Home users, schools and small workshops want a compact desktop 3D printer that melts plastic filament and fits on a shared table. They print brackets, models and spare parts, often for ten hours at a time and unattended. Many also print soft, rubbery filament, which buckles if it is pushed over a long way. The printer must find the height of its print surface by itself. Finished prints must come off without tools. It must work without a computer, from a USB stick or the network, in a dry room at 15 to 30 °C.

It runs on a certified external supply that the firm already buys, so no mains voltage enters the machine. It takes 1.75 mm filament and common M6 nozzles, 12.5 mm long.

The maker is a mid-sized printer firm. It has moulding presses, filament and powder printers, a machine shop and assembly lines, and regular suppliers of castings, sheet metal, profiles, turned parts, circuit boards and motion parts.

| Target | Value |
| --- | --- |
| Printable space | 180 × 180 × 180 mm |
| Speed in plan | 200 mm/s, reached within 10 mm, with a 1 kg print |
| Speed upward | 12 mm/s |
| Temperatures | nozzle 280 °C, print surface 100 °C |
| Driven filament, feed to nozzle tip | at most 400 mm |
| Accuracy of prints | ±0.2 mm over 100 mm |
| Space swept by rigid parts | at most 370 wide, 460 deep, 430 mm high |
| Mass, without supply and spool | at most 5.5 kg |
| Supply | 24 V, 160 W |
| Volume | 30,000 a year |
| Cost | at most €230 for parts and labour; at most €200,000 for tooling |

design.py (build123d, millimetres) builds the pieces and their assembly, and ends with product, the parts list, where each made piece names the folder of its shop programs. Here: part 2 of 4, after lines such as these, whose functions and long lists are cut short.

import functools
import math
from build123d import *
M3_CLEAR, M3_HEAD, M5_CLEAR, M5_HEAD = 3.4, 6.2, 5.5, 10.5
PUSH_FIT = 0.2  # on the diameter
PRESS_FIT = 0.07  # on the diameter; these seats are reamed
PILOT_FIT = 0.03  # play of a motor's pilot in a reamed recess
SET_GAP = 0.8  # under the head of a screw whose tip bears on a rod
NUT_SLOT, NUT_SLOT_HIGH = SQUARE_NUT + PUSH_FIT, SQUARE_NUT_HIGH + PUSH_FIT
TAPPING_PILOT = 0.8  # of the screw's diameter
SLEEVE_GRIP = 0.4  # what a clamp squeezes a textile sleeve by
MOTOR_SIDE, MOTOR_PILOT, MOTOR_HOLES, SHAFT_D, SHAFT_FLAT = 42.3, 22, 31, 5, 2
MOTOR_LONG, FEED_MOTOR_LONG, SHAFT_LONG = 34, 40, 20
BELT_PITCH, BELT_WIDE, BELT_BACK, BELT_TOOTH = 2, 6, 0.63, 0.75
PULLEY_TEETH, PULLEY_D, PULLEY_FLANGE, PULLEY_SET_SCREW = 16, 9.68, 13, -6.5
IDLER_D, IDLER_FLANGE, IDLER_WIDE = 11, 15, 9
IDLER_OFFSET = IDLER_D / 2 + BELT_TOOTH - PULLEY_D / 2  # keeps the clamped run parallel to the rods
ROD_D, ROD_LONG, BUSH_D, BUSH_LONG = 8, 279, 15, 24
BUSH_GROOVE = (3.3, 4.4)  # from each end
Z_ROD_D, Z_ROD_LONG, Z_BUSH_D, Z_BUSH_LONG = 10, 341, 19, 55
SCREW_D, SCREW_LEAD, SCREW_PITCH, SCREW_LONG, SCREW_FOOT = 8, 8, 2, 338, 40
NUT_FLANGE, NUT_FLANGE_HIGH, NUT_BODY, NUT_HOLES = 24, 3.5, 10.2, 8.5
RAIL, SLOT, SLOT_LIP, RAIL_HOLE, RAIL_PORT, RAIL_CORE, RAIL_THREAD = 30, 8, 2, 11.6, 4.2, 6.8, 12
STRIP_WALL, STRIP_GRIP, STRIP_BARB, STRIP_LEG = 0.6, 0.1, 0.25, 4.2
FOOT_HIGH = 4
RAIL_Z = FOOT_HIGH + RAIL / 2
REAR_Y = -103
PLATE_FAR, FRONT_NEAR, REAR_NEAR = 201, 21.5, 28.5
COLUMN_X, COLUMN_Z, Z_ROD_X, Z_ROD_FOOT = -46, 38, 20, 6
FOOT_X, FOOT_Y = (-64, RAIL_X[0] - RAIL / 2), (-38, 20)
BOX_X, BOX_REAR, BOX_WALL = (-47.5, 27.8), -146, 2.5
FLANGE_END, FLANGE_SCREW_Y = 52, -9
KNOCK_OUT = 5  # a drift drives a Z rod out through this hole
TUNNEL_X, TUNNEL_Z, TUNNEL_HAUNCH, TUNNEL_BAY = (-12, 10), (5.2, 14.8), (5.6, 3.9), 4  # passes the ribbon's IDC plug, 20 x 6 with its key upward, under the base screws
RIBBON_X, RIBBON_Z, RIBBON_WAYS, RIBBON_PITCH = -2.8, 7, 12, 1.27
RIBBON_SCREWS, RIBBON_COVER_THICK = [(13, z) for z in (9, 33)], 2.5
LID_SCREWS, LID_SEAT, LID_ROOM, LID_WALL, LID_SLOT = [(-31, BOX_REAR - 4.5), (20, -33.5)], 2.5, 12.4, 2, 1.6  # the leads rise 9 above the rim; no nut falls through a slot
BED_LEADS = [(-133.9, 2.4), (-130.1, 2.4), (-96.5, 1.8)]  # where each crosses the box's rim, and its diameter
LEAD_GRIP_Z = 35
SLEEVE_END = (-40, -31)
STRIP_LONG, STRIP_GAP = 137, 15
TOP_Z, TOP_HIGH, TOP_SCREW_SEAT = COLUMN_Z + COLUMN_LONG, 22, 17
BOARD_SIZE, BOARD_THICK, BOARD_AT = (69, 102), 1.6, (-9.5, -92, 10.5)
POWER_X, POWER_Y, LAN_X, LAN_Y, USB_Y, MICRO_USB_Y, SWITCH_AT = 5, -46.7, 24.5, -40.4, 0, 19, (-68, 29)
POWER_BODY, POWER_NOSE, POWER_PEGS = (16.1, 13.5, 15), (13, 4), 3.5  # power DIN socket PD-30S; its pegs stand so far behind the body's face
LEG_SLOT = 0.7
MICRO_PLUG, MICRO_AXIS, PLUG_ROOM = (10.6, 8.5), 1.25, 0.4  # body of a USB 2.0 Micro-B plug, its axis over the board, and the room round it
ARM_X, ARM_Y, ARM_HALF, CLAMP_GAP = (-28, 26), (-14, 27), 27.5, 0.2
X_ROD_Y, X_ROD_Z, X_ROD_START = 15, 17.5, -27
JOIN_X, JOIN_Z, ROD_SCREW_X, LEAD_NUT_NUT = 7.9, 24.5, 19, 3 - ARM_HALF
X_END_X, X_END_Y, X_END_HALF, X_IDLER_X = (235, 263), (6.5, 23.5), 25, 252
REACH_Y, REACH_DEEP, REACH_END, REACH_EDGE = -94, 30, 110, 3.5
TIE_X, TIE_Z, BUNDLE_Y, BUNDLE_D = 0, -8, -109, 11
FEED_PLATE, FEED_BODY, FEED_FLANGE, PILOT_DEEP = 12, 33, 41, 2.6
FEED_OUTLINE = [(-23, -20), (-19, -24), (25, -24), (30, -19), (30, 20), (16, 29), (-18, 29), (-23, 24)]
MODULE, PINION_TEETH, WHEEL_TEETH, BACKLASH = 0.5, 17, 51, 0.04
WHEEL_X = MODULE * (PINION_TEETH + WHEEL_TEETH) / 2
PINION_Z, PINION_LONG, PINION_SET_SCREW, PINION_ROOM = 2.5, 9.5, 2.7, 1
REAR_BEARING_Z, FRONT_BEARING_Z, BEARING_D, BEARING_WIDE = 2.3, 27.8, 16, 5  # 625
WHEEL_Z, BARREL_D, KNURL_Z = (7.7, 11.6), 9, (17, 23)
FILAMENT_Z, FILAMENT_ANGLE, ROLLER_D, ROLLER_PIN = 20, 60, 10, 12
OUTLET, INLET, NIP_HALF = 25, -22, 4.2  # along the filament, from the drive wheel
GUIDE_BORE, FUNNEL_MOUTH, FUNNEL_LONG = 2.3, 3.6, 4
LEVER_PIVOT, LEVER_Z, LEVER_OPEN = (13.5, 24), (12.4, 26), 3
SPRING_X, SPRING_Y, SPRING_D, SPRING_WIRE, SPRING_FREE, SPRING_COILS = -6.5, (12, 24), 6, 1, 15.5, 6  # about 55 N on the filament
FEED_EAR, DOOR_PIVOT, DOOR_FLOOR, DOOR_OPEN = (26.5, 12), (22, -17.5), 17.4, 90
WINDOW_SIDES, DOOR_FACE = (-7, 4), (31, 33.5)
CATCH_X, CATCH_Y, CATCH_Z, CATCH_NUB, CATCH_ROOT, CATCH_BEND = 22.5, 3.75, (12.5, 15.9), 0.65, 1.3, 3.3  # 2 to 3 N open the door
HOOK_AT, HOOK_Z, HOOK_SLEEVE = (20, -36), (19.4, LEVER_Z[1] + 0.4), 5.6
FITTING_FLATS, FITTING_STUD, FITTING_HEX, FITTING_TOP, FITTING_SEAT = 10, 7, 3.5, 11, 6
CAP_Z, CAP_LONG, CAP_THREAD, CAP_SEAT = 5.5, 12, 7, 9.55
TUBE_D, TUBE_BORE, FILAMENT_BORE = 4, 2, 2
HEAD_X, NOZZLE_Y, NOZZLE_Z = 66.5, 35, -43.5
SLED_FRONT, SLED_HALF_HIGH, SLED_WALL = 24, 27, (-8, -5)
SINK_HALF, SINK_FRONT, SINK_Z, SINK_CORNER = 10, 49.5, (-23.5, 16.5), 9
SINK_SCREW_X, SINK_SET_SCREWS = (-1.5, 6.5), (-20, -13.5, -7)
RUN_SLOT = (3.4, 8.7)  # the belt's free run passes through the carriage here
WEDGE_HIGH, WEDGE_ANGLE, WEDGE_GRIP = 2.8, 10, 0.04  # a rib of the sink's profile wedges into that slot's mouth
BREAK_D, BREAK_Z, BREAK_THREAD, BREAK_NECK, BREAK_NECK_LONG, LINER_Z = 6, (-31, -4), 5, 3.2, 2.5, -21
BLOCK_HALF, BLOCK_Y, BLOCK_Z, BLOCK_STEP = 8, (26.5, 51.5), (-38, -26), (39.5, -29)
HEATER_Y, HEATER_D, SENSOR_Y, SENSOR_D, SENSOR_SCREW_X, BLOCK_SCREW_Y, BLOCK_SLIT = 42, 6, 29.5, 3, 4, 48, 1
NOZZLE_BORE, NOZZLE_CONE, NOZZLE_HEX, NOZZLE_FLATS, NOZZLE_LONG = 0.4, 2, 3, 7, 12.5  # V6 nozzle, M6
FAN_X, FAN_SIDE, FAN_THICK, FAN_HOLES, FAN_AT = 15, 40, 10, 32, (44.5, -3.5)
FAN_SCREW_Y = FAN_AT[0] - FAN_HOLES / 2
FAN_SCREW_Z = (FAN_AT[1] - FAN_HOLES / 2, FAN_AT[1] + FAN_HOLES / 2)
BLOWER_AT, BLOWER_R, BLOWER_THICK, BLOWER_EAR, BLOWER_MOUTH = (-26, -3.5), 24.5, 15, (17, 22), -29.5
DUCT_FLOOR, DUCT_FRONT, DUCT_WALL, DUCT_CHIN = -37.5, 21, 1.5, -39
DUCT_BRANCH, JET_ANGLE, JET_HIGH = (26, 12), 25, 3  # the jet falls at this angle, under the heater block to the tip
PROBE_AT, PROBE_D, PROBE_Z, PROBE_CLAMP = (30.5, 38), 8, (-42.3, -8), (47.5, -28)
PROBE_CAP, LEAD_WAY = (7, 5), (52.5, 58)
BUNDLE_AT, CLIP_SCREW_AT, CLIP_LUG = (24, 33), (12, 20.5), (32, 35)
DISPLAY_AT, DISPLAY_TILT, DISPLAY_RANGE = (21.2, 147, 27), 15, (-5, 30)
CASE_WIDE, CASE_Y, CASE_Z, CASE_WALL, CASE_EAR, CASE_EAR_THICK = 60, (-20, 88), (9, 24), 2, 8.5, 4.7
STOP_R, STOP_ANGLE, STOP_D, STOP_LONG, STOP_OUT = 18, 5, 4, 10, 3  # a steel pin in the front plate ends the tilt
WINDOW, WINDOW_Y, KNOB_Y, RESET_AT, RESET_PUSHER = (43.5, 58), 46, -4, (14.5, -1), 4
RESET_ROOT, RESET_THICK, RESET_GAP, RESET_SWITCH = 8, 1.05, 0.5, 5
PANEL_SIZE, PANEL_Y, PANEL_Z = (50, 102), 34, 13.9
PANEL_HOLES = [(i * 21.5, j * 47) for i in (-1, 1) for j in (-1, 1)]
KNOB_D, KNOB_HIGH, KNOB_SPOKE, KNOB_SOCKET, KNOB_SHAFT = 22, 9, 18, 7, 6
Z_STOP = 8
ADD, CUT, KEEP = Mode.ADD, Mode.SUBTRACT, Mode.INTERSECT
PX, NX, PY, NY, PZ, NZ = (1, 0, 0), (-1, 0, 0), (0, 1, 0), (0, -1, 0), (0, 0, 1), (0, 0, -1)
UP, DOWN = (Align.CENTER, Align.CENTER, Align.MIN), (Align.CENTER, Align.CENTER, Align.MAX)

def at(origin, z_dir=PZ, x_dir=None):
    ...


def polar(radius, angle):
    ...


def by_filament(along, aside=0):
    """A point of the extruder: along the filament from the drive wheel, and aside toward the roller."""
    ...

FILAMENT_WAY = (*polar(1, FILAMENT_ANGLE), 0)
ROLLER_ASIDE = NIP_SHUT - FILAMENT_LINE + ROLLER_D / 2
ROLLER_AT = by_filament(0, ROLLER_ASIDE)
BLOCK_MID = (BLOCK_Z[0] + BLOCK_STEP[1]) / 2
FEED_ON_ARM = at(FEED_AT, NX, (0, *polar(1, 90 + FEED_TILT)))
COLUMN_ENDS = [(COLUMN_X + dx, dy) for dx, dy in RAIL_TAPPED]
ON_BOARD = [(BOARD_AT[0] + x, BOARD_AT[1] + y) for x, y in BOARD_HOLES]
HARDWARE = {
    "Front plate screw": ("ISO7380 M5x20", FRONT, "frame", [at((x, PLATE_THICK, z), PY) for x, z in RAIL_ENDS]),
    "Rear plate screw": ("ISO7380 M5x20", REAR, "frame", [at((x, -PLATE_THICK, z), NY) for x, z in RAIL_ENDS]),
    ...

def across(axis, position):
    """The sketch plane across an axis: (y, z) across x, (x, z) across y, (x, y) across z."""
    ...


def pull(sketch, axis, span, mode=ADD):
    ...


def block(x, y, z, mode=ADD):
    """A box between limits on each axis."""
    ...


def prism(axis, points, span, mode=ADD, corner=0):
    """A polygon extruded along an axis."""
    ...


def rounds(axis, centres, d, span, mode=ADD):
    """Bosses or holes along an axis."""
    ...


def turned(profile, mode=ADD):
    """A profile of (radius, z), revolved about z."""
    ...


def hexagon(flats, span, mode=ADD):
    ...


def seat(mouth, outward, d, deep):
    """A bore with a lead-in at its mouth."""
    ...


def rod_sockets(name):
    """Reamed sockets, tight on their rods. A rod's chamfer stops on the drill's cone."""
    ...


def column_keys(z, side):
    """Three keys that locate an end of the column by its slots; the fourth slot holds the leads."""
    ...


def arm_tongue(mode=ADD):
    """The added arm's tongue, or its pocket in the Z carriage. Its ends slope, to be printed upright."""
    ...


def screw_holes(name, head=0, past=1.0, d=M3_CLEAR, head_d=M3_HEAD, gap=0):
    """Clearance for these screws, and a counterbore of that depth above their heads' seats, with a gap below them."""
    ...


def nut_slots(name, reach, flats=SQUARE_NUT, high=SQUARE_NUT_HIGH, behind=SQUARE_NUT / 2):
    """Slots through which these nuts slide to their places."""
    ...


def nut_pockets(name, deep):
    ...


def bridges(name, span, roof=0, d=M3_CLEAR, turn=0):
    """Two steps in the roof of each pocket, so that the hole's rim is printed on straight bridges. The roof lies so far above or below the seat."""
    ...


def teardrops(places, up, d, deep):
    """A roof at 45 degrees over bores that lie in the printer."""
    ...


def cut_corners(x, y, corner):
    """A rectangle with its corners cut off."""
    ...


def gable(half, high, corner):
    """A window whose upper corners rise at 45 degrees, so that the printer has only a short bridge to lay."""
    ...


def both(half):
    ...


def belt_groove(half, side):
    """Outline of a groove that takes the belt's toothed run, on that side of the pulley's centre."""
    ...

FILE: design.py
# ---------------------------------------------------------------- column


def make_z_bottom():
    """The column's foot and the board's box, in one. A shoulder stops it on the rear plate."""
    (left, right), (rear, front), floor = FOOT_X, FOOT_Y, FOOT_HIGH + BOX_WALL
    board_top, room = BOARD_AT[2] + BOARD_THICK, (BOX_X[0] + BOX_WALL, BOX_X[1] - 1.8)
    outline = [(BOX_X[0] + 1.5, BOX_REAR), (BOX_X[1] - 2, BOX_REAR), (BOX_X[1], BOX_REAR + 2), (BOX_X[1], REAR_Y), (right, REAR_Y), (right, front),
               (left + 3, front), (left, front - 3), (left, -20), (BOX_X[0], rear), (BOX_X[0], BOX_REAR + 1.5)]
    with BuildPart() as foot:
        prism("z", outline, (FOOT_HIGH, COLUMN_Z))
        chamfer(foot.edges().group_by(Axis.Z)[-1], 0.6)
        prism("z", [(right - 1, rear), (FLANGE_END - 3, rear), (FLANGE_END, rear + 3), (FLANGE_END, front - 3), (FLANGE_END - 3, front - 0.6), (right - 1, front - 0.6)],
              (FOOT_HIGH + RAIL, COLUMN_Z))  # flange on the extrusion
        prism("x", [(BOX_REAR - 9, COLUMN_Z - 8), (BOX_REAR + 1, COLUMN_Z - 18), (BOX_REAR + 1, COLUMN_Z), (BOX_REAR - 9, COLUMN_Z)],
              (LID_SCREWS[0][0] - 4.5, LID_SCREWS[0][0] + 4.5))  # lug for the lid's rear screw
        prism("y", [(right, RAIL_Z - 3.8), (right + 1.5, RAIL_Z - 2.3), (right + 1.5, RAIL_Z + 2.3), (right, RAIL_Z + 3.8)], (REAR_Y + 6, rear))  # tongue in the slot
        block(room, (BOX_REAR + BOX_WALL, rear), (floor, COLUMN_Z), CUT)
        rounds("z", ON_BOARD, 8, (floor, BOARD_AT[2]))
        screw_holes("Board screw")
        nut_pockets("Board nut", 5)
        bridges("Board nut", NUT_SLOT)
        # Sockets and switch
        rounds("y", [(BOARD_AT[0] + POWER_X, board_top + POWER_BODY[2] / 2)], POWER_NOSE[0] + 1, (BOX_REAR, BOX_REAR + BOX_WALL), CUT)
        prism("y", [(BOARD_AT[0] + LAN_X + x, board_top + z) for x, z in gable(8.4, 11.5, 3)], (BOX_REAR, BOX_REAR + BOX_WALL), CUT)
        side = (BOX_X[0], room[0])
        block(side, (BOARD_AT[1] + USB_Y - 4.6, BOARD_AT[1] + USB_Y + 4.6), (board_top - 2, board_top + 15.4), CUT)
        (y, z), (wide, high) = (BOARD_AT[1] + MICRO_USB_Y, board_top + MICRO_AXIS), (size / 2 + PLUG_ROOM for size in MICRO_PLUG)
        block(side, (y - wide, y + wide), (z - high, z + high), CUT)
        prism("x", [(SWITCH_AT[0] + y, SWITCH_AT[1] - 6.45 + z) for y, z in gable(9.6, 12.9, 3)], side, CUT)  # 19.2 x 12.9 for the rocker switch
        # Rods, column and base
        for i in (-1, 1):
            rounds("z", [(i * Z_ROD_X, 0)], KNOCK_OUT, (FOOT_HIGH, COLUMN_Z), CUT)
        rod_sockets("Z bottom")
        column_keys(COLUMN_Z, 1)
        screw_holes("Column foot screw", head=30, d=M5_CLEAR, head_d=M5_HEAD)
        bridges("Column foot screw", M5_HEAD, d=M5_CLEAR)
        screw_holes("Base screw", head=90)
        teardrops(HARDWARE["Base screw"][3], PZ, M3_HEAD, 90)
        screw_holes("Flange screw")
        screw_holes("Cable cover screw")
        nut_slots("Cable cover nut", 20)
        bridges("Cable cover nut", NUT_SLOT)
        # Cable ways: from the column's slot, from the display and from the Y motor
        prism("z", [(COLUMN_X - 4, -6), (COLUMN_X - 4, -22), (room[0], rear), (room[0] + 9, rear), (COLUMN_X + 4, -20), (COLUMN_X + 4, -6)], (COLUMN_Z - 13, COLUMN_Z), CUT)
        (x0, x1), (z0, z1), (run, rise) = TUNNEL_X, TUNNEL_Z, TUNNEL_HAUNCH
        prism("y", [(x0, z0), (x1, z0), (x1, z1 - rise), (x1 - run, z1), (x0 + run, z1), (x0, z1 - rise)], FOOT_Y, CUT)
        block(TUNNEL_X, (rear, rear + TUNNEL_BAY), (TUNNEL_Z[0], COLUMN_Z), CUT)
        block((TUNNEL_X[1] - 6, TUNNEL_X[1]), (-30, -14), (FOOT_HIGH, TUNNEL_Z[0]), CUT)
        for y, d in BED_LEADS:  # the bed's leads are pressed into the rim, so that its strokes don't pull on their plugs
            rounds("x", [(y, LEAD_GRIP_Z)], d - PUSH_FIT, side, CUT)
            block(side, (y - 0.35 * d, y + 0.35 * d), (LEAD_GRIP_Z, COLUMN_Z), CUT)
        screw_holes("Ribbon cover screw", d=2.9 * TAPPING_PILOT)
        screw_holes("Box lid screw", d=2.9 * TAPPING_PILOT)
    return foot.part


def make_cable_cover():
    """A hood over the leads at the column's foot; it grips the end of the head's sleeve."""
    with BuildPart() as cover:
        prism("z", [(-52, -16), (-52, -30), (-46, -40), (-26, -40), (-8, -23), (-8, -16)], (COLUMN_Z, COLUMN_Z + 12))
        prism("y", [(-34, COLUMN_Z + 12), (-20, COLUMN_Z + 6), (0, COLUMN_Z + 6), (0, COLUMN_Z + 12)], (-41, -15), CUT)
        prism("y", [(SLEEVE_END[0] + x, COLUMN_Z + z) for x, z in gable(6, 4, 4)], (-41, -19), CUT)
        rounds("z", [SLEEVE_END], BUNDLE_D - SLEEVE_GRIP, (COLUMN_Z, COLUMN_Z + 12), CUT)
        block((SLEEVE_END[0] - 4, SLEEVE_END[0] + 4), (-41, SLEEVE_END[1]), (COLUMN_Z, COLUMN_Z + 12), CUT)  # the sleeve is pressed in here
        screw_holes("Cable cover screw", head=6)
    return cover.part


def make_box_lid():
    """A vented hood over the board and its leads, printed on its roof."""
    (left, right), front, roof, (ear, _) = BOX_X, FOOT_Y[0] + 0.5, COLUMN_Z + LID_ROOM, LID_SCREWS[0]
    with BuildPart() as lid:
        prism("z", [(left + 1.5, BOX_REAR), (right - 2, BOX_REAR), (right, BOX_REAR + 2), (right, -28.5), (-12.5, -28.5), (-12.5, front), (left, front), (left, BOX_REAR + 1.5)],
              (COLUMN_Z, roof + LID_WALL))
        block((ear - 4.5, ear + 4.5), (BOX_REAR - 9, BOX_REAR + 1), (COLUMN_Z, roof + LID_WALL))
        block((left + BOX_WALL, right - 1.8), (BOX_REAR + BOX_WALL, front - 2), (COLUMN_Z, roof), CUT)
        block((-10.5, 14), (front - 3, -30.5), (COLUMN_Z, roof), CUT)  # over the tunnel's bay
        block((left, -22), (-40.5, front), (COLUMN_Z, roof), CUT)  # the roof reaches over the cable cover
        with Locations(*[(x, y, roof) for x in (-33, -9.5, 14) for y in range(-136, -46, 6)]):
            Box(18, LID_SLOT, LID_WALL, align=UP, mode=CUT)
        screw_holes("Box lid screw", head=LID_ROOM, d=3.2)
        bridges("Box lid screw", M3_HEAD, d=3.2)
    return lid.part


def make_ribbon_cover():
    """It shuts the tunnel's mouth; a notch in its lower edge goes over the ribbon."""
    (x, _), left, span = RIBBON_SCREWS[0], TUNNEL_X[0] - 2, (FOOT_Y[1], FOOT_Y[1] + RIBBON_COVER_THICK)
    half = RIBBON_WAYS * RIBBON_PITCH / 2 + 0.4
    with BuildPart() as cover:
        prism("y", [(left, 5), (x + 3.5, 5), (x + 7, 12), (x + 7, 27), (x + 3.5, 36.5), (x - 3.5, 36.5), (left, TUNNEL_Z[1] + 2)], span)
        chamfer(cover.edges().group_by(Axis.Y)[-1], 0.8)
        block((RIBBON_X - half, RIBBON_X + half), span, (0, RIBBON_Z + 0.8), CUT)
        screw_holes("Ribbon cover screw", d=3.2)
    return cover.part


def strip_section():
    """A cover strip whose legs snap behind the slot's lips and press on them; the barbs' backs slope at 45 degrees, so that it peels off. y = 0 is the extrusion's face."""
    leg = SLOT / 2 + STRIP_GRIP
    half = [(5.5, -STRIP_WALL), (5.5, 0), (leg, 0), (leg, SLOT_LIP), (leg + STRIP_BARB, SLOT_LIP + STRIP_BARB), (leg - 0.3, STRIP_LEG), (leg - 0.3 - STRIP_WALL, STRIP_LEG),
            (leg - STRIP_WALL, SLOT_LIP + STRIP_BARB), (leg - STRIP_WALL, 0)]
    return half + [(-x, y) for x, y in reversed(half)]


def make_slot_strip():
    with BuildPart() as strip:
        prism("z", strip_section(), (0, STRIP_LONG))
    return strip.part


WIRE_GROOVE_X, WIRE_GROOVE_Z = -17, 11


def make_z_top():
    outline = [(-62, -12), (-56, -18), (-13, -18), (-4, -27), (4, -27), (16, -15), (26, -15), (29.5, -11), (29.5, 9), (25, 14), (17, 14), (4, 27), (-4, 27), (-15, 16), (-62, 16)]
    with BuildPart() as top:
        prism("z", outline, (0, TOP_HIGH))
        rounds("z", COLUMN_ENDS[:1], 14, (0, TOP_HIGH))
        block(both(5), (8, 15), (-Z_STOP, 0))  # upper stop of the carriage
        for i in (-1, 1):
            prism("x", [(i * 18.5, 0), (i * 27, 13), (i * 27, 0)], both(14), CUT)
            rounds("z", [(i * Z_ROD_X, 0)], KNOCK_OUT, (0, TOP_HIGH), CUT)
        rod_sockets("Z top")
        column_keys(0, -1)
        seat((0, 0, TOP_HIGH), PZ, MOTOR_PILOT + 2 * PUSH_FIT, 2.4)
        with Locations((0, 0, TOP_HIGH - 2.4)):
            Cone(6, MOTOR_PILOT / 2 + PUSH_FIT, 6, align=DOWN, mode=CUT)
        rounds("z", [(0, 0)], 12, (0, TOP_HIGH), CUT)
        screw_holes("Z motor screw", head=20)
        screw_holes("Column top screw", head=12, d=M5_CLEAR, head_d=M5_HEAD)
        bridges("Column top screw", M5_HEAD, d=M5_CLEAR, turn=90)
        # Groove for the motor's leads, down to the column's slot
        x, z = WIRE_GROOVE_X, WIRE_GROOVE_Z
        prism("y", [(x + 2.5, TOP_HIGH), (x - 3.5, TOP_HIGH), (x - 3.5, z + 5), (x - 6.5, z + 2.2), (COLUMN_X - 1, z + 2.2), (COLUMN_X - 4, z - 1), (COLUMN_X - 4, 0),
                    (COLUMN_X + 4, 0), (COLUMN_X + 4, z - 4), (COLUMN_X + 6, z - 2.2), (x - 1, z - 2.2), (x + 2.5, z + 1)], (-19, -15.2), CUT)
        prism("x", [(-15.2, z - 2.2), (-18, z - 2.2), (-18, z - 5)], (COLUMN_X, x - 1), CUT)
        block((COLUMN_X - 4, COLUMN_X + 4), (-16, -7), (0, z - 1), CUT)
        rounds("y", [(-11, z - 1)], 3, (-22, -14), CUT)
    return top.part


# ---------------------------------------------------------------- Z carriage and X arm


def carriage_half():
    """What both halves of the Z carriage share: seats of the bearings and of the lead nut, and the screws across the joint."""
    rounds("z", [(i * Z_ROD_X, 0) for i in (-1, 1)], Z_BUSH_D, both(ARM_HALF), CUT)
    rounds("z", [(0, 0)], SCREW_D + 1.4, both(ARM_HALF), CUT)
    seat((0, 0, -ARM_HALF), NZ, NUT_BODY + PUSH_FIT, 12)
    with Locations((0, 0, 12 - ARM_HALF)):
        Cone((NUT_BODY + PUSH_FIT) / 2, SCREW_D / 2, 1.2, align=UP, mode=CUT)
    screw_holes("Carriage screw", head=8, past=2)
    screw_holes("Long arm screw", past=2)
    screw_holes("Lead nut screw", past=0.6)
    nut_slots("Lead nut nut", NUT_HOLES)
    bridges("Lead nut nut", NUT_SLOT, NUT_SLOT_HIGH)
    roof = LEAD_NUT_NUT + NUT_SLOT_HIGH
    prism("x", [(-5.6, roof), (5.6, roof), (3.6, roof + 2), (-3.6, roof + 2)], both(NUT_SLOT / 2), CUT)


def make_z_carriage_front():
    with BuildPart() as carriage:
        prism("y", cut_corners(ARM_X, both(ARM_HALF), 3), (CLAMP_GAP, ARM_Y[1]))
        for i in (-1, 1):
            block((i * (Z_ROD_X + 3), i * 30), (0, 6), both(ARM_HALF), CUT)
            seat((ARM_X[1], X_ROD_Y, i * X_ROD_Z), PX, ROD_D + PUSH_FIT / 2, ARM_X[1] - X_ROD_START)
        teardrops([at((X_ROD_START, X_ROD_Y, j * X_ROD_Z), PX) for j in (-1, 1)], PZ, ROD_D + PUSH_FIT / 2, ARM_X[1] - X_ROD_START)
        carriage_half()
        seat((0, ARM_Y[1], 0), PY, MOTOR_PILOT + 2 * PUSH_FIT, 2.3)
        rounds("y", [(0, 0)], PULLEY_FLANGE + 2.5, (ARM_Y[1] - SHAFT_LONG - 0.7, ARM_Y[1]), CUT)
        teardrops([at((0, ARM_Y[1], 0), NY)], PZ, PULLEY_FLANGE + 2.5, SHAFT_LONG + 0.7)
        block((0, ARM_X[1]), (X_ROD_Y - 4, X_ROD_Y + 4), both(7), CUT)  # the belt's way
        rounds("z", [(0, X_ROD_Y - PULLEY_SET_SCREW)], 3, (-ARM_HALF, 0), CUT)  # the key's way to the pulley's set screws
        screw_holes("X motor screw", head=ARM_Y[1] - 6)
        screw_holes("Rod screw", head=4, gap=SET_GAP)
        nut_slots("Rod nut", 12)
        nut_slots("Carriage nut", 6)
    return carriage.part


def make_z_carriage_rear():
    with BuildPart() as carriage:
        prism("y", cut_corners(ARM_X, both(ARM_HALF), 3), (ARM_Y[0], -CLAMP_GAP))
        for i in (-1, 1):
            block((i * (Z_ROD_X + 3), i * 30), (-6, 0), both(ARM_HALF), CUT)
        carriage_half()
        arm_tongue(CUT)
        screw_holes("Short arm screw", past=2)
        nut_slots("Arm nut", 8)
    return carriage.part


def make_x_end():
    (inner, outer), rod_end, floor = X_END_X, X_ROD_START + ROD_LONG, X_IDLER_X - IDLER_FLANGE / 2 - 0.6
    slot = (X_ROD_Y - IDLER_WIDE / 2 - 0.1, X_ROD_Y + IDLER_WIDE / 2 + 0.1)
    with BuildPart() as end:
        block(X_END_X, X_END_Y, both(X_END_HALF))
        chamfer(end.edges(), 1.2)
        block((floor, outer), slot, (IDLER_OFFSET - 8.4, IDLER_OFFSET + 8.4), CUT)
        with BuildSketch(across("x", floor)):
            with Locations((X_ROD_Y, IDLER_OFFSET)):
                Rectangle(slot[1] - slot[0], 2 * 8.4)
        extrude(amount=-1.6, taper=40, mode=CUT)
        block((inner, X_IDLER_X), (X_ROD_Y - 3.6, X_ROD_Y + 3.6), (-6.5, 8.7), CUT)
        for j in (-1, 1):
            seat((inner, X_ROD_Y, j * X_ROD_Z), NX, ROD_D + PUSH_FIT / 2, rod_end + 1 - inner)
            block((inner, rod_end - 1), (X_ROD_Y - 0.5, X_ROD_Y + 0.5), (0, j * X_ROD_Z), CUT)  # slit of the clamp, nearly as long as the seat
        screw_holes("X tension screw", head=4, gap=SET_GAP)
        bridges("X tension screw", M3_HEAD, -SET_GAP)
        nut_slots("X tension nut", 9)
        bridges("X tension nut", NUT_SLOT)
        screw_holes("X lock screw", head=4, past=0.5)
        nut_slots("X lock nut", 7)
        screw_holes("X idler axle")
        nut_pockets("X idler nut", 4)
    return end.part


def make_extruder_arm():
    """The L-shaped arm: back from the Z carriage, then along x to a tilted flange."""
    corner = REACH_Y + REACH_DEEP
    section = [(REACH_Y, -ARM_HALF), (corner - 2, -ARM_HALF), (corner, 2 - ARM_HALF), (corner, ARM_HALF - 2), (corner - 2, ARM_HALF), (REACH_Y, ARM_HALF)]
    flange = Plane(FEED_ON_ARM).offset(FEED_FLANGE)
    with BuildPart() as arm:
        prism("y", cut_corners(ARM_X, both(ARM_HALF), REACH_EDGE), (REACH_Y, ARM_Y[0]))
        prism("x", section, (ARM_X[1] - REACH_EDGE, REACH_END))
        with BuildSketch(across("z", REACH_EDGE - ARM_HALF)):
            with Locations((ARM_X[1], corner)):
                Rectangle(7, 7, align=Align.MIN)
            with Locations((ARM_X[1] + 7, corner + 7)):
                Circle(7, mode=CUT)
        extrude(amount=2 * (ARM_HALF - REACH_EDGE))
        with BuildSketch(Plane((REACH_END, 0, 0), x_dir=PZ, z_dir=NX)):
            Polygon(*cut_corners(both(ARM_HALF), (REACH_Y, corner), 2), align=None)
        with BuildSketch(flange):
            Polygon(*FEED_OUTLINE, align=None)
        loft(ruled=True)
        with BuildSketch(flange):
            Polygon(*FEED_OUTLINE, align=None)
        extrude(amount=FEED_BODY - FEED_FLANGE)
        arm_tongue()
        screw_holes("Long arm screw", head=50)
        screw_holes("Short arm screw", head=50)
        teardrops(HARDWARE["Short arm screw"][3] + HARDWARE["Long arm screw"][3], PZ, M3_HEAD, 50)
        with Locations(*[(JOIN_X, -47, j * ARM_HALF) for j in (-1, 1)]):  # open grooves for the key
            Box(4, 50, 3, align=(Align.CENTER, Align.MAX, Align.CENTER), mode=CUT)
        with Locations(FEED_ON_ARM):
            screw_holes("Feed mount screw", past=2)
            nut_slots("Feed mount nut", 12)
            with Locations((WHEEL_X, 0, FEED_BODY)):
                Cylinder(6, 1, align=UP, mode=CUT)  # clears the bearing's inner ring
    return arm.part


def make_tie_mount():
    """A saddle for the head's bundle, stuck on the arm's rear face."""
    with BuildPart() as mount:
        prism("z", [(-4, 0), (22, 0), (22, -8.8), (17, -8.8), (14, -4), (10, -8.8), (-4, -8.8)], both(6))
        prism("y", [(8, 6), (8, 10), (12, 10), (22, 6)], (-3.5, 0))
        block(both(2.8), (-5.6, -3.8), both(6), CUT)
    return mount.part


# ---------------------------------------------------------------- extruder


def gear_outline(teeth):
    """Involute teeth of 20 degrees, the first one on +x."""
    pitch = MODULE * teeth / 2
    base, tip, root = pitch * math.cos(math.radians(20)), pitch + MODULE, pitch - 1.25 * MODULE
    involute = lambda r: math.tan(a := math.acos(min(base / r, 1))) - a
    half = lambda r: math.degrees((math.pi * MODULE / 2 - BACKLASH) / (2 * pitch) + involute(pitch) - involute(r))
    start = max(base, root + 0.05)
    with BuildSketch() as gear:
        with BuildLine():
            for k in range(teeth):
                a, b = 360 * k / teeth, 360 * (k + 1) / teeth
                flank = lambda side: [polar(r, a + side * half(r)) for r in (start, (start + tip) / 2, tip)]
                ThreePointArc(*flank(-1))
                Line(flank(-1)[2], flank(1)[2])
                ThreePointArc(*flank(1)[::-1])
                Polyline(flank(1)[0], polar(root, a + half(start)), polar(root, b - half(start)), polar(start, b - half(start)))
        make_face()
    return gear.sketch


def make_pinion():
    with BuildPart() as pinion:
        extrude(gear_outline(PINION_TEETH), amount=PINION_LONG)
        rounds("z", [(0, 0)], SHAFT_D, (0, PINION_LONG), CUT)
        rounds("x", [(0, PINION_SET_SCREW)], 3, (-6, 0), CUT)  # in a gap between teeth, clear of the mesh
    return pinion.part


def drive_gear_profile():
    """Journals for two 625 bearings, shoulders for their inner rings, and the barrel that feeds the filament."""
    journal, shoulder, barrel, c = SHAFT_D / 2, 3.5, BARREL_D / 2, 0.3
    rear, front = REAR_BEARING_Z + BEARING_WIDE, FRONT_BEARING_Z + BEARING_WIDE
    return [(0, REAR_BEARING_Z), (journal - c, REAR_BEARING_Z), (journal, REAR_BEARING_Z + c), (journal, rear), (shoulder, rear), (shoulder, WHEEL_Z[0]),
            (barrel, WHEEL_Z[0]), (barrel, FRONT_BEARING_Z - 1.5), (shoulder, FRONT_BEARING_Z - 0.5), (shoulder, FRONT_BEARING_Z), (journal, FRONT_BEARING_Z),
            (journal, front - c), (journal - c, front), (0, front)]


def make_drive_gear():
    with BuildPart() as gear:
        turned(drive_gear_profile())
        extrude(gear_outline(WHEEL_TEETH).moved(Pos(0, 0, WHEEL_Z[0])), amount=WHEEL_Z[1] - WHEEL_Z[0])
    return gear.part


def make_extruder_plate():
    pocket = WHEEL_Z[0] - 0.6
    with BuildPart() as plate:
        prism("z", FEED_OUTLINE, (0, FEED_PLATE))
        rounds("z", [FEED_EAR], 11, (0, FEED_PLATE))
        prism("z", [(-8, -24), (-3, -27.5), (3, -27.5), (8, -24)], (0, 8))  # under the motor's corner
        block((-23, -18), (-24, -19), (0, FEED_PLATE), CUT)
        seat((0, 0, 0), NZ, MOTOR_PILOT + PILOT_FIT, PILOT_DEEP)  # the pilot holds the gears' centre distance
        with Locations((0, 0, PILOT_DEEP)):
            Cone((MOTOR_PILOT + PILOT_FIT) / 2, 7, 4, align=UP, mode=CUT)
        rounds("z", [(0, 0)], 14, (0, FEED_PLATE), CUT)
        rounds("z", [(WHEEL_X, 0)], MODULE * (WHEEL_TEETH + 2) + 1.5, (pocket, FEED_PLATE), CUT)
        seat((WHEEL_X, 0, pocket), PZ, BEARING_D - PRESS_FIT, pocket - REAR_BEARING_Z)
        rounds("z", [(WHEEL_X, 0)], 12.5, (0, pocket), CUT)
        block((0, WHEEL_X), both(4.5), (0, FEED_PLATE), CUT)
        screw_holes("Feed motor screw", head=5)
        screw_holes("Feed body screw", past=5)
        nut_pockets("Feed body nut", 9)
        bridges("Feed body nut", NUT_SLOT)
        screw_holes("Feed mount screw")
    return plate.part


def lever_outline():
    """From the pivot past the roller to the tail that the spring bears on."""
    return [(16.5, 22.2), (10.6, 3.6), (5, 2.6), (2, 6), (SPRING_X - 4, 6), (SPRING_X - 4, SPRING_Y[0]), (SPRING_X + 4, SPRING_Y[0]), (4, 14), (10.4, 25.6)]


def make_extruder_body():
    room = (FEED_PLATE, LEVER_Z[1] + 0.4)
    path = lambda along: (*by_filament(along), FILAMENT_Z)
    with BuildPart() as body:
        prism("z", FEED_OUTLINE, (FEED_PLATE, FEED_BODY))
        rounds("z", [FEED_EAR], 11, (FEED_PLATE, FEED_BODY))
        with BuildSketch(Plane(at(path(OUTLET), FILAMENT_WAY, PZ))):  # pad of the fitting
            RegularPolygon(6.9, 6, major_radius=False, rotation=30)
        extrude(amount=-9)
        with Locations(at(path(OUTLET), FILAMENT_WAY, PZ)):
            Cylinder(8, 10, align=UP, mode=CUT)
        # Drive shaft and its bearing; room for the motor's shaft and the pinion's end
        rounds("z", [(WHEEL_X, 0)], BARREL_D + 1.4, (FEED_PLATE, FEED_BODY), CUT)
        seat((WHEEL_X, 0, FEED_BODY), PZ, BEARING_D - PRESS_FIT, FEED_BODY - FRONT_BEARING_Z)
        with Locations((WHEEL_X, 0, FRONT_BEARING_Z)):
            Cone(BARREL_D / 2 + 0.7, BEARING_D / 2 - 0.15, 2.8, align=DOWN, mode=CUT)
        rounds("z", [(0, 0)], SHAFT_D + 1.6, (FEED_PLATE, SHAFT_LONG + 1), CUT)
        rounds("z", [(0, 0)], MODULE * (PINION_TEETH + 2) + 2 * PINION_ROOM, (FEED_PLATE, PINION_Z + PINION_LONG + PINION_ROOM), CUT)
        # Room of the lever, whose tail rests on the ledge
        prism("z", [(17, 22), (11.4, 3), (4, 0), (1, 6), (SPRING_X - 4.8, 6), (SPRING_X - 4.8, SPRING_Y[0] + 1.3), (SPRING_X + 4, SPRING_Y[0] + 1.3), (3, 15), (9.8, 26)], room, CUT)
        rounds("z", [LEVER_PIVOT], 7.8, room, CUT)
        rounds("z", [ROLLER_AT], ROLLER_D + 1.4, room, CUT)
        prism("z", [by_filament(*p) for p in ((-NIP_HALF, -2.5), (NIP_HALF, -2.5), (NIP_HALF, 2.5), (-NIP_HALF, 2.5))], room, CUT)  # the nip
        screw_holes("Idler screw", head=8, past=3)
        rounds("y", [(SPRING_X, FILAMENT_Z)], SPRING_D + 1, (SPRING_Y[0], 30), CUT)
        teardrops([at((SPRING_X, SPRING_Y[0], FILAMENT_Z), PY)], NZ, SPRING_D + 1, 20)
        nut_slots("Idler nut", 10)
        # The filament's way
        seat(path(OUTLET), FILAMENT_WAY, 5.3, FITTING_STUD + 0.5)
        seat(path(OUTLET), FILAMENT_WAY, GUIDE_BORE, OUTLET - INLET)
        with Locations(at(path(NIP_HALF), FILAMENT_WAY, PZ)):  # one unbroken cone catches the tip as it leaves the nip
            Cone(FUNNEL_MOUTH / 2, GUIDE_BORE / 2, FUNNEL_LONG, align=UP, mode=CUT)
        seat(path(INLET - 12), tuple(-v for v in FILAMENT_WAY), TUBE_D + PUSH_FIT, 24)
        teardrops([at(path(INLET - 12), FILAMENT_WAY, PZ)], NZ, TUBE_D + PUSH_FIT, 24)
        nut_slots("Fitting nut", 10, flats=8, high=2.5, behind=4.7)
        # Window under the door, the notch for its catch, and the recess for its hinge
        block((WHEEL_X, 31), WINDOW_SIDES, (FEED_PLATE, 21), CUT)
        wall, floor = WINDOW_SIDES[1], CATCH_Y + CATCH_NUB + 0.3
        prism("z", [(WHEEL_X, wall), (CATCH_X + 0.75, wall), (CATCH_X, floor), (WHEEL_X, floor)], (FEED_PLATE, CATCH_Z[1] + 0.6), CUT)
        block((DOOR_FLOOR, 31), (-25, DOOR_PIVOT[1] + 5), room, CUT)
        screw_holes("Feed body screw", head=5)
        bridges("Feed body screw", M3_HEAD)
        screw_holes("Feed mount screw")
    return body.part


def make_idler_lever():
    with BuildPart() as lever:
        prism("z", lever_outline(), LEVER_Z)
        rounds("z", [LEVER_PIVOT], 7, LEVER_Z)
        rounds("z", [ROLLER_AT], 7.6, LEVER_Z)
        rounds("z", [ROLLER_AT], ROLLER_D + 1, (FILAMENT_Z - 2.5, FILAMENT_Z + 2.5), CUT)
        prism("z", [by_filament(*p) for p in ((-6, 0), (5.5, 0), (5.5, ROLLER_ASIDE), (-6, ROLLER_ASIDE))], (FILAMENT_Z - 2.5, FILAMENT_Z + 2.5), CUT)
        for i in (-1, 1):  # pads for the roller's inner ring
            rounds("z", [ROLLER_AT], 5, sorted((FILAMENT_Z + i * 2.1, FILAMENT_Z + i * 2.5)))
        seat((*ROLLER_AT, LEVER_Z[1]), PZ, 3 + PUSH_FIT / 2, ROLLER_PIN)  # blind: the body shuts the pin in
        rounds("z", [LEVER_PIVOT], M3_CLEAR - 0.1, LEVER_Z, CUT)
        with BuildSketch(across("y", 0)) as slot:
            with Locations((SPRING_X - 0.3, FILAMENT_Z)):
                SlotOverall(5.2, M3_CLEAR)
        pull(slot.sketch, "y", (0, SPRING_Y[0]), CUT)
    return lever.part


def make_idler_spring():
    with BuildPart() as spring:
        Cylinder(SPRING_D / 2, SPRING_Y[1] - SPRING_Y[0], align=UP)
        Cylinder(SPRING_D / 2 - SPRING_WIRE, SPRING_Y[1] - SPRING_Y[0], align=UP, mode=CUT)
    return spring.part

def make_inspection_door():
    (x, y), knuckle = DOOR_PIVOT, (FEED_PLATE + 0.2, HOOK_Z[0] - 0.2)
    radius = x - DOOR_FLOOR - 0.2
    with BuildPart() as door:
        prism("x", [(-12.5, 3), (6, 3), (6, 14), (0, 19.5), (0, 22), (-12.5, 22)], DOOR_FACE)
        nub = [(CATCH_X + 0.9, CATCH_Y), (CATCH_X + 0.2, CATCH_Y + CATCH_NUB), (CATCH_X - 0.2, CATCH_Y + CATCH_NUB), (CATCH_X - 0.9, CATCH_Y - 0.3)]
        prism("z", [(DOOR_FACE[0], CATCH_Y - CATCH_ROOT), (DOOR_FACE[0], CATCH_Y), *nub, (CATCH_X - 0.9, CATCH_Y - 0.9)], CATCH_Z)  # a tapered finger snaps into the window's side
        block((30, 31), (-11.5, -8), (knuckle[0], 22))  # the pad on which it rests
        rounds("z", [DOOR_PIVOT], 2 * radius, knuckle)
        prism("z", [(x, y - radius), (29, y - radius), (33.5, y), (33.5, -12), (31, -12), (30, y + radius), (x, y + radius)], knuckle)
        rounds("z", [DOOR_PIVOT], HOOK_SLEEVE + 0.3, knuckle, CUT)
    return door.part


def make_cable_hook():
    """Its sleeve is the door's pivot, and carries the mounting screw's pull from the plate to the body."""
    with BuildPart() as hook:
        prism("z", [(DOOR_FLOOR, HOOK_AT[1]), (25.5, HOOK_AT[1]), (25.5, DOOR_PIVOT[1] + 4.8), (DOOR_FLOOR, DOOR_PIVOT[1] + 4.8)], HOOK_Z)
        rounds("z", [HOOK_AT], BUNDLE_D + 8, HOOK_Z)
        rounds("z", [HOOK_AT], BUNDLE_D + 2.5, HOOK_Z, CUT)
        block((HOOK_AT[0] - 10, HOOK_AT[0]), (HOOK_AT[1] - 3, HOOK_AT[1] + 3), HOOK_Z, CUT)  # the bundle is pressed in here
        rounds("z", [DOOR_PIVOT], HOOK_SLEEVE, (FEED_PLATE, HOOK_Z[0]))
        rounds("z", [DOOR_PIVOT], M3_CLEAR - 0.2, (FEED_PLATE, HOOK_Z[1]), CUT)
    return hook.part


def fitting_profile():
    """M5 stud with its relief, hexagon, M8x1 spigot with its relief; the cone inside takes the olive."""
    corner = FITTING_FLATS / math.sqrt(3)
    outside = [(1.9, -FITTING_STUD), (2.5, 0.6 - FITTING_STUD), (2.5, -1.3), (1.9, -1.3), (1.9, 0), (5, 0), (corner, 0.5), (corner, FITTING_HEX - 0.5), (5, FITTING_HEX),
               (3.3, FITTING_HEX), (3.3, FITTING_HEX + 1.6), (4, FITTING_HEX + 1.6), (4, FITTING_TOP - 0.7), (3.3, FITTING_TOP)]
    inside = [(2.65, FITTING_TOP), (2.05, FITTING_TOP - 0.6), (2.05, FITTING_SEAT), (FILAMENT_BORE / 2, FITTING_SEAT - 0.6), (FILAMENT_BORE / 2, 0.4 - FITTING_STUD),
              (FILAMENT_BORE / 2 + 0.4, -FITTING_STUD)]
    return outside + inside


def make_fitting_body():
    with BuildPart() as body:
        turned(fitting_profile())
        hexagon(FITTING_FLATS, (-FITTING_STUD, FITTING_TOP), KEEP)
    return body.part


def cap_profile():
    """A hexagon, M8x1 inside, and the cone that closes the olive."""
    corner = FITTING_FLATS / math.sqrt(3)
    return [(4, 0), (5, 0), (corner, 0.5), (corner, CAP_LONG - 0.5), (5, CAP_LONG), (2.1, CAP_LONG), (2.1, CAP_SEAT + 0.85), (3.5, CAP_SEAT), (3.5, CAP_THREAD), (4, CAP_THREAD)]


def make_fitting_cap():
    with BuildPart() as cap:
        turned(cap_profile())
        hexagon(FITTING_FLATS, (0, CAP_LONG), KEEP)
    return cap.part


# ---------------------------------------------------------------- head


def jet_z(y):
    """Height of the cooling jet's axis, which meets the nozzle's tip."""
    return NOZZLE_Z + (NOZZLE_Y - y) * math.tan(math.radians(JET_ANGLE))


def wedge_outline(deep, grip=0):
    """In y and z: the flared mouth of the free run's slot, or the sink's rib in it."""
    flare = lambda y: (y - SLED_FRONT + WEDGE_HIGH + 0.2) * math.tan(math.radians(WEDGE_ANGLE)) + grip
    ys = (SLED_FRONT - deep, SLED_FRONT)
    return [(y, RUN_SLOT[0] - flare(y)) for y in ys] + [(y, RUN_SLOT[1] + flare(y)) for y in reversed(ys)]


def make_x_carriage():
    """Bearing seats and belt grooves in front; behind them the blower's wall; below, its duct to the nozzle."""
    half, wall = BUSH_LONG / 2, SLED_WALL
    mouth, blower_far = (BLOWER_AT[0] + BLOWER_R - 19.5, BLOWER_AT[0] + BLOWER_R), wall[1] + BLOWER_THICK
    with BuildPart() as sled:
        prism("z", [(wall[0], mouth[1] + 0.3), (half - 2, mouth[1] + 0.3), (half, 3), (half, SLED_FRONT), (-half, SLED_FRONT), (-half, 9.5), (wall[0], 5)], (BLOWER_MOUTH, SLED_HALF_HIGH))
        block((wall[0], blower_far), (-5, 0), (22.5, SLED_HALF_HIGH))
        for i in (-1, 1):
            prism("y", [(i * 7.5, SLED_HALF_HIGH), (i * half, SLED_HALF_HIGH - 1.8), (i * half, SLED_HALF_HIGH)], (-6, SLED_FRONT), CUT)
        prism("x", [(0, BLOWER_MOUTH), (0, 24), (-10, 24), (-15, 19), (-27, -5), (-27, BLOWER_MOUTH)], wall)
        prism("y", [(-1.8, SLED_HALF_HIGH), (-1.8, SLED_HALF_HIGH - 2.5), (0, SLED_HALF_HIGH - 2.5), (2.5, SLED_HALF_HIGH)], (-5, 6), CUT)  # groove for the blower's lead
        # Duct
        prism("z", [(wall[0], mouth[0] - 2), (blower_far + 2, mouth[0] - 2), (blower_far + 2, -4), (19, 1), (29, 4), (29, 16), (20, DUCT_FRONT), (wall[0], DUCT_FRONT)], (DUCT_FLOOR, BLOWER_MOUTH))
        prism("x", [(DUCT_FRONT, BLOWER_MOUTH), (SLED_FRONT, BLOWER_MOUTH), (SLED_FRONT, -24), (DUCT_FRONT, -27)], both(half), CUT)  # keeps off the heater block
        block((wall[1], blower_far + 2), (mouth[0] - 2, mouth[0] - 0.2), (BLOWER_MOUTH, BLOWER_MOUTH + 1.2))  # edge of the blower's pocket
        prism("x", [(DUCT_FRONT - 6, DUCT_FLOOR), (DUCT_FRONT - 2.5, DUCT_CHIN), (DUCT_FRONT, DUCT_CHIN), (DUCT_FRONT, DUCT_FLOOR)], (wall[0], 20))  # chin under the outlet
        near, floor, (side, start) = wall[1] + 1, DUCT_FLOOR + DUCT_WALL, DUCT_BRANCH
        prism("z", [(near + x, sum(mouth) / 2 + y) for y, x in gable(8.7, 9, 4)], (floor, BLOWER_MOUTH), CUT)
        prism("z", [(near, -7), (blower_far - 1, -7), (blower_far - 1, -2), (side, 6), DUCT_BRANCH, (near, start)], (floor, BLOWER_MOUTH - DUCT_WALL), CUT)
        # The outlet takes the duct's whole width; its roof, floor and far side all point at the tip
        throat = NOZZLE_Y - (floor + JET_HIGH / 2 - NOZZLE_Z) / math.tan(math.radians(JET_ANGLE))
        for y in (start, throat, DUCT_FRONT):
            far, low = side * (NOZZLE_Y - y) / (NOZZLE_Y - start), min(floor, jet_z(y) - JET_HIGH / 2)
            with BuildSketch(across("y", y)):
                with Locations((near, low)):
                    Rectangle(far - near, jet_z(y) + JET_HIGH / 2 - low, align=Align.MIN)
        loft(ruled=True, mode=CUT)
        for j in (-1, 1):
            seat((half, X_ROD_Y, j * X_ROD_Z), PX, BUSH_D - PRESS_FIT, BUSH_LONG)
            wall_at, groove = X_ROD_Y + BUSH_D / 2, BUSH_GROOVE[0] - half
            prism("z", [(groove + 0.05, wall_at + 0.3), (groove + 0.05, wall_at), (groove + 0.35, wall_at - 0.33), (groove + 0.7, wall_at - 0.33), (groove + 1.05, wall_at), (groove + 1.05, wall_at + 0.3)],
                  (j * X_ROD_Z - 1, j * X_ROD_Z + 1))  # a barb on the thin wall drops into the bearing's groove
        prism("y", belt_groove(round(half), -1), (X_ROD_Y - BELT_WIDE / 2 - 0.1, SLED_FRONT), CUT)
        block(both(half), (X_ROD_Y - 3.8, SLED_FRONT), RUN_SLOT, CUT)
        prism("x", wedge_outline(WEDGE_HIGH + 0.2), both(half), CUT)
        screw_holes("Sink screw", head=12)
        teardrops(HARDWARE["Sink screw"][3], PX, M3_HEAD, 12)
        screw_holes("Blower screw")
        nut_pockets("Blower nut", 3)
    return sled.part


@functools.cache
def sink_section():
    """In y and z: a spine for the heat break, fins that follow the round front, pads for the screws, and the rib that keeps it from turning."""
    mid, high = sum(SINK_Z) / 2, SINK_Z[1] - SINK_Z[0]
    with BuildSketch() as fins:
        for inset, mode in ((1.5, ADD), (4.5, CUT)):
            with Locations((SINK_FRONT - 20, mid)):
                RectangleRounded(40 - 2 * inset, high - 2 * inset, SINK_CORNER - inset, mode=mode)
        with Locations((NOZZLE_Y + 5, mid)):
            Rectangle(20, high, align=(Align.MIN, Align.CENTER), mode=KEEP)
        fillet([v for v in fins.vertices() if v.X < NOZZLE_Y + 5.1], 0.45)
    with BuildSketch() as section:
        with Locations((SLED_FRONT, SINK_Z[0])):
            Rectangle(SINK_FRONT - SLED_FRONT, high, align=Align.MIN)
        fillet(section.vertices().group_by(Axis.X)[-1], SINK_CORNER)
        add(fins.sketch, mode=CUT)
        Polygon(*wedge_outline(WEDGE_HIGH, WEDGE_GRIP), align=None)
        with Locations((NOZZLE_Y + 7, mid)):
            SlotOverall(high - 12, 3, rotation=90, mode=CUT)
        for z, long in ((6.3, 6), (-9.7, 12.5)):
            with Locations((SLED_FRONT + 3.6, z)):
                SlotOverall(long, 4, rotation=90, mode=CUT)
    return section.sketch


SINK_THREAD, SINK_BORE = 6.5, 4.1


def make_heat_sink():
    axis = [(0, NOZZLE_Y)]
    with BuildPart() as sink:
        extrude(across("x", -SINK_HALF) * sink_section(), amount=2 * SINK_HALF, dir=PX)
        rounds("z", axis, SINK_BORE, SINK_Z, CUT)
        rounds("z", axis, BREAK_D, (SINK_Z[0], BREAK_Z[1] + 0.5), CUT)
        with Locations((0, NOZZLE_Y, BREAK_Z[1] + 0.5)):
            Cone(BREAK_D / 2 - 0.1, 0.9, 1.2, align=UP, mode=CUT)  # point of the drill before the reamer
        rounds("z", axis, 5, (SINK_Z[1] - FITTING_STUD - 1, SINK_Z[1]), CUT)
        rounds("x", [(NOZZLE_Y, z) for z in SINK_SET_SCREWS], 3, (-SINK_HALF, 0), CUT)
        rounds("x", [(FAN_SCREW_Y, z) for z in FAN_SCREW_Z], 3, (SINK_HALF - SINK_THREAD - 1, SINK_HALF), CUT)
        rounds("y", [(x, 0) for x in SINK_SCREW_X], 3, (SLED_FRONT, SLED_FRONT + SINK_THREAD), CUT)
    return sink.part


def break_profile():
    """M6 for the block, a thin neck, and a plain shank that holds the liner; z = 0 meets the nozzle."""
    neck, top, floor = BREAK_THREAD + BREAK_NECK_LONG, BREAK_Z[1] - BREAK_Z[0], LINER_Z - BREAK_Z[0]
    shank = BREAK_D / 2 - 0.02
    return [(FILAMENT_BORE / 2, 0), (2.3, 0), (3, 0.7), (3, BREAK_THREAD), (BREAK_NECK / 2, BREAK_THREAD), (BREAK_NECK / 2, neck), (shank, neck), (shank, top - 0.3),
            (shank - 0.3, top), (SINK_BORE / 2, top), (SINK_BORE / 2, floor), (FILAMENT_BORE / 2, floor - 0.63)]


def make_heat_break():
    with BuildPart() as neck:
        turned(break_profile())
    return neck.part


LINER_LONG = SINK_Z[1] - FITTING_STUD - LINER_Z


def make_liner():
    with BuildPart() as liner:
        Cylinder(TUBE_D / 2, LINER_LONG, align=UP)
        Cylinder(TUBE_BORE / 2, LINER_LONG, align=UP, mode=CUT)
    return liner.part


def block_section():
    """In y and z: high enough for two M6 threads at the nozzle, and thin at the heater's clamp."""
    (back, front), (low, top), (step, jaw) = BLOCK_Y, BLOCK_Z, BLOCK_STEP
    return [(back, low), (front, low), (front, jaw), (step, jaw), (step, top), (back, top)]


def make_heater_block():
    with BuildPart() as heater:
        prism("x", block_section(), both(BLOCK_HALF))
        rounds("z", [(0, NOZZLE_Y)], 6, BLOCK_Z, CUT)
        rounds("x", [(HEATER_Y, BLOCK_MID)], HEATER_D, both(BLOCK_HALF), CUT)
        rounds("x", [(SENSOR_Y, BLOCK_MID)], SENSOR_D + 0.1, both(BLOCK_HALF), CUT)
        block(both(BLOCK_HALF), (HEATER_Y, BLOCK_Y[1]), (BLOCK_MID - BLOCK_SLIT / 2, BLOCK_MID + BLOCK_SLIT / 2), CUT)
        rounds("z", [(0, BLOCK_SCREW_Y)], 3, BLOCK_Z, CUT)
        rounds("z", [(0, BLOCK_SCREW_Y)], M3_CLEAR, (BLOCK_Z[0], BLOCK_MID), CUT)
        rounds("z", [(SENSOR_SCREW_X, SENSOR_Y)], 3, (BLOCK_Z[0], BLOCK_MID), CUT)
    return heater.part


def nozzle_profile():
    """z = 0 is the tip."""
    corner, shoulder = NOZZLE_FLATS / math.sqrt(3), NOZZLE_CONE + NOZZLE_HEX
    return [(NOZZLE_BORE / 2, 0), (0.5, 0), (2, NOZZLE_CONE), (3.5, NOZZLE_CONE), (corner, NOZZLE_CONE + 0.3), (corner, shoulder), (2.3, shoulder), (2.3, shoulder + 1.3),
            (3, shoulder + 1.3), (3, NOZZLE_LONG - 0.7), (2.3, NOZZLE_LONG), (FILAMENT_BORE / 2, NOZZLE_LONG), (FILAMENT_BORE / 2, 1.8), (NOZZLE_BORE / 2, 1.3)]


def make_nozzle():
    with BuildPart() as nozzle:
        turned(nozzle_profile())
        hexagon(NOZZLE_FLATS, (0, NOZZLE_LONG), KEEP)
    return nozzle.part


def make_fan_spacer():
    """A funnel from the fan's square down to the sink."""
    (y, z), rear = FAN_AT, FAN_AT[0] - FAN_SIDE / 2
    with BuildPart() as spacer:
        for x, front in ((FAN_X, y + FAN_SIDE / 2), (FAN_X - 1, y + FAN_SIDE / 2), (SINK_HALF, SINK_FRONT + 3)):
            with BuildSketch(across("x", x)):
                with Locations(((rear + front) / 2, z)):
                    RectangleRounded(front - rear, FAN_SIDE, 3)
        loft(ruled=True)
        for x, front in ((FAN_X, y + 17), (SINK_HALF + 0.8, SINK_FRONT - 1.5), (SINK_HALF, SINK_FRONT - 1.5)):
            with BuildSketch(across("x", x)):
                with Locations(((rear + 2 + front) / 2, z)):
                    RectangleRounded(front - rear - 2, FAN_SIDE - 6, min(14, (front - rear) / 2 - 1.1))
        loft(ruled=True, mode=CUT)
        top, (lug_x, lug_z) = z + FAN_SIDE / 2, CLIP_SCREW_AT
        prism("y", [(FAN_X, top), (FAN_X, lug_z + 3.5), (lug_x - 3.5, lug_z + 3.5), (lug_x - 3.5, top + 1.5), (SINK_HALF, top)], CLIP_LUG)  # lug for the cable clip
        screw_holes("Cable clip screw")
        screw_holes("Fan screw")
    return spacer.part


def make_probe_holder():
    """It spans the fan's lower edge, and a screw in each corner keeps it from turning."""
    face, (x, y), ring = FAN_X + FAN_THICK, PROBE_AT, (-32, SINK_Z[0] - 0.2)
    front, top = FAN_AT[0] + FAN_SIDE / 2, FAN_SCREW_Z[0] + 4
    with BuildPart() as holder:
        prism("x", [(FAN_SCREW_Y - 3.8, ring[0]), (front - 3, ring[0]), (front, ring[1] - 2), (front, top - 2), (front - 2, top), (front - 6.5, top), (53, -21), (47, ring[1]),
                    (33, ring[1]), (FAN_SCREW_Y + 3.3, -16), (FAN_SCREW_Y - 3.8, -16)], (face, face + 4))
        prism("x", [(sum(LEAD_WAY) / 2 + u, ring[0] + v) for u, v in gable((LEAD_WAY[1] - LEAD_WAY[0]) / 2, 5.5, 1)], (face, face + 4), CUT)  # way of the heater's and thermistor's leads
        rounds("z", [PROBE_AT], 13, ring)
        block((x - 4, x + 3.5), (y, 52), ring)
        block((face - 2, face), (FAN_SCREW_Y - 3.8, y), ring)  # ledge under the fan
        seat((x, y, ring[1]), PZ, PROBE_D, 12)
        block((x - 0.5, x + 0.5), (y, 53), ring, CUT)  # slit of the clamp
        nut_pockets("Probe nut", 4)
        screw_holes("Probe screw")
        screw_holes("Probe holder screw", d=4.1)
        screw_holes("Fan screw")
    return holder.part


def make_cable_clip():
    """Holds the end of the head's sleeve above the fan."""
    face, (x, y), ring = FAN_X + FAN_THICK, BUNDLE_AT, (23, 29)
    with BuildPart() as clip:
        block((face, face + 4), (FAN_SCREW_Y - 3.8, FAN_SCREW_Y + 3.3), (FAN_SCREW_Z[1] - 3.5, SINK_Z[1] + 2))
        block((SINK_HALF + 1, face + 4), (FAN_SCREW_Y - 3.8, FAN_SCREW_Y - 1), (SINK_Z[1] + 0.1, ring[1]))
        rounds("x", [(FAN_SCREW_Y - 0.8, ring[0])], 6, (SINK_HALF + 1, x - 4))
        block((CLIP_SCREW_AT[0] - 4.3, CLIP_SCREW_AT[0] + 4.3), (FAN_SCREW_Y - 3.8, CLIP_LUG[0]), (SINK_Z[1] + 0.1, ring[1]))  # it lies against the spacer's lug
        rounds("z", [BUNDLE_AT], BUNDLE_D + 4, ring)
        rounds("z", [BUNDLE_AT], BUNDLE_D - SLEEVE_GRIP, (ring[0] - 3, ring[1]), CUT)
        block((x - 3, x + 3), (y, y + 8), ring, CUT)
        screw_holes("Cable clip screw")
        nut_slots("Cable clip nut", 10)
        screw_holes("Fan screw")
    return clip.part


# ---------------------------------------------------------------- display


def make_display_case():
    (back, face), middle = CASE_Z, CASE_WIDE / 2
    inside = face - CASE_WALL
    bosses = [(middle + x, PANEL_Y + y) for x, y in PANEL_HOLES]
    with BuildPart() as case:
        prism("z", cut_corners((0, CASE_WIDE), CASE_Y, 4), CASE_Z)
        chamfer(case.edges().group_by(Axis.Z)[-1], 2)
        prism("z", cut_corners((CASE_WALL + 1, CASE_WIDE - CASE_WALL - 1), (CASE_Y[0] + 2.5, CASE_Y[1] - 2.5), 2), (back, inside), CUT)
        rounds("z", bosses, 7, (PANEL_Z + BOARD_THICK, inside))
        rounds("z", bosses, 2.6 * TAPPING_PILOT, (PANEL_Z, inside + 0.5), CUT)
        with Locations((middle, WINDOW_Y, inside)):
            Box(*WINDOW, CASE_WALL, align=UP, mode=CUT)
        rounds("z", [(middle, KNOB_Y)], 8, (inside, face), CUT)
        # Reset key: a tongue cut free on three sides, with a pusher behind it
        x, y = RESET_AT
        root = y + RESET_ROOT
        prism("z", [(x - 6, root), (x - 6, y - 8), (x + 6, y - 8), (x + 6, root), (x + 5.3, root), (x + 5.3, y - 7.3), (x - 5.3, y - 7.3), (x - 5.3, root)], (inside, face), CUT)
        block((x - 6, x + 6), (y - 8, root), (inside, face - RESET_THICK), CUT)
        rounds("z", [(x, y - RESET_PUSHER)], 3, (PANEL_Z + BOARD_THICK + RESET_SWITCH + RESET_GAP, face))
        # Ear, and an arc for the stop pin in the wall beside it
        ear = (DISPLAY_AT[0] - FRONT_NEAR, CASE_EAR_THICK)
        rounds("x", [(0, 0)], 2 * CASE_EAR, ear)
        block(ear, both(CASE_EAR), (0, back))
        prism("y", [(ear[0], back), (ear[1], back), (ear[1], inside), (1, inside), (1, back + 3)], both(CASE_EAR))
        block((1, ear[1]), (CASE_Y[0] + 4, 0), (back, inside))
        rounds("x", [(0, 0)], M3_CLEAR, ear, CUT)
        with BuildSketch(across("x", ear[0])) as arc:
            with BuildLine(mode=Mode.PRIVATE) as way:
                CenterArc((0, 0), STOP_R, 90 + DISPLAY_TILT + DISPLAY_RANGE[0] - STOP_ANGLE, DISPLAY_RANGE[1] - DISPLAY_RANGE[0])
            SlotArc(way.line.edge(), STOP_D + 0.3)
        pull(arc.sketch, "x", (0, STOP_OUT + 0.3), CUT)
    return case.part


def make_knob():
    with BuildPart() as knob:
        Cylinder(KNOB_D / 2, KNOB_HIGH, align=UP)
        chamfer(knob.edges().group_by(Axis.Z)[-1], 1.5)
        with PolarLocations(KNOB_SPOKE / 2, 3, start_angle=30):
            with Locations((0, 0, KNOB_HIGH)):
                Box(KNOB_SPOKE, 3.4, 6, align=DOWN)
        seat((0, 0, 0), NZ, KNOB_SHAFT - PRESS_FIT, KNOB_SOCKET)  # for the EC11 encoder's split and knurled shaft
    return knob.part


def make_board(size, holes, pegs, slots=()):
    """The bare board, with its screw holes, those of pegs and thick leads, and slots for flat legs."""
    with BuildPart() as board:
        with BuildSketch():
            RectangleRounded(*size, 1)
            with Locations(*holes):
                Circle(3.2 / 2, mode=CUT)
            for x, y, long, turn in slots:
                with Locations((x, y)):
                    SlotOverall(long, LEG_SLOT, rotation=turn, mode=CUT)
        extrude(amount=BOARD_THICK)
        for d, places in pegs.items():
            rounds("z", places, d, (0, BOARD_THICK), CUT)
    return board.part


def make_display_board():
    return make_board(PANEL_SIZE, PANEL_HOLES, {2.6: [(0, KNOB_Y - PANEL_Y + y) for y in both(5.6)]})  # lugs of the EC11 encoder
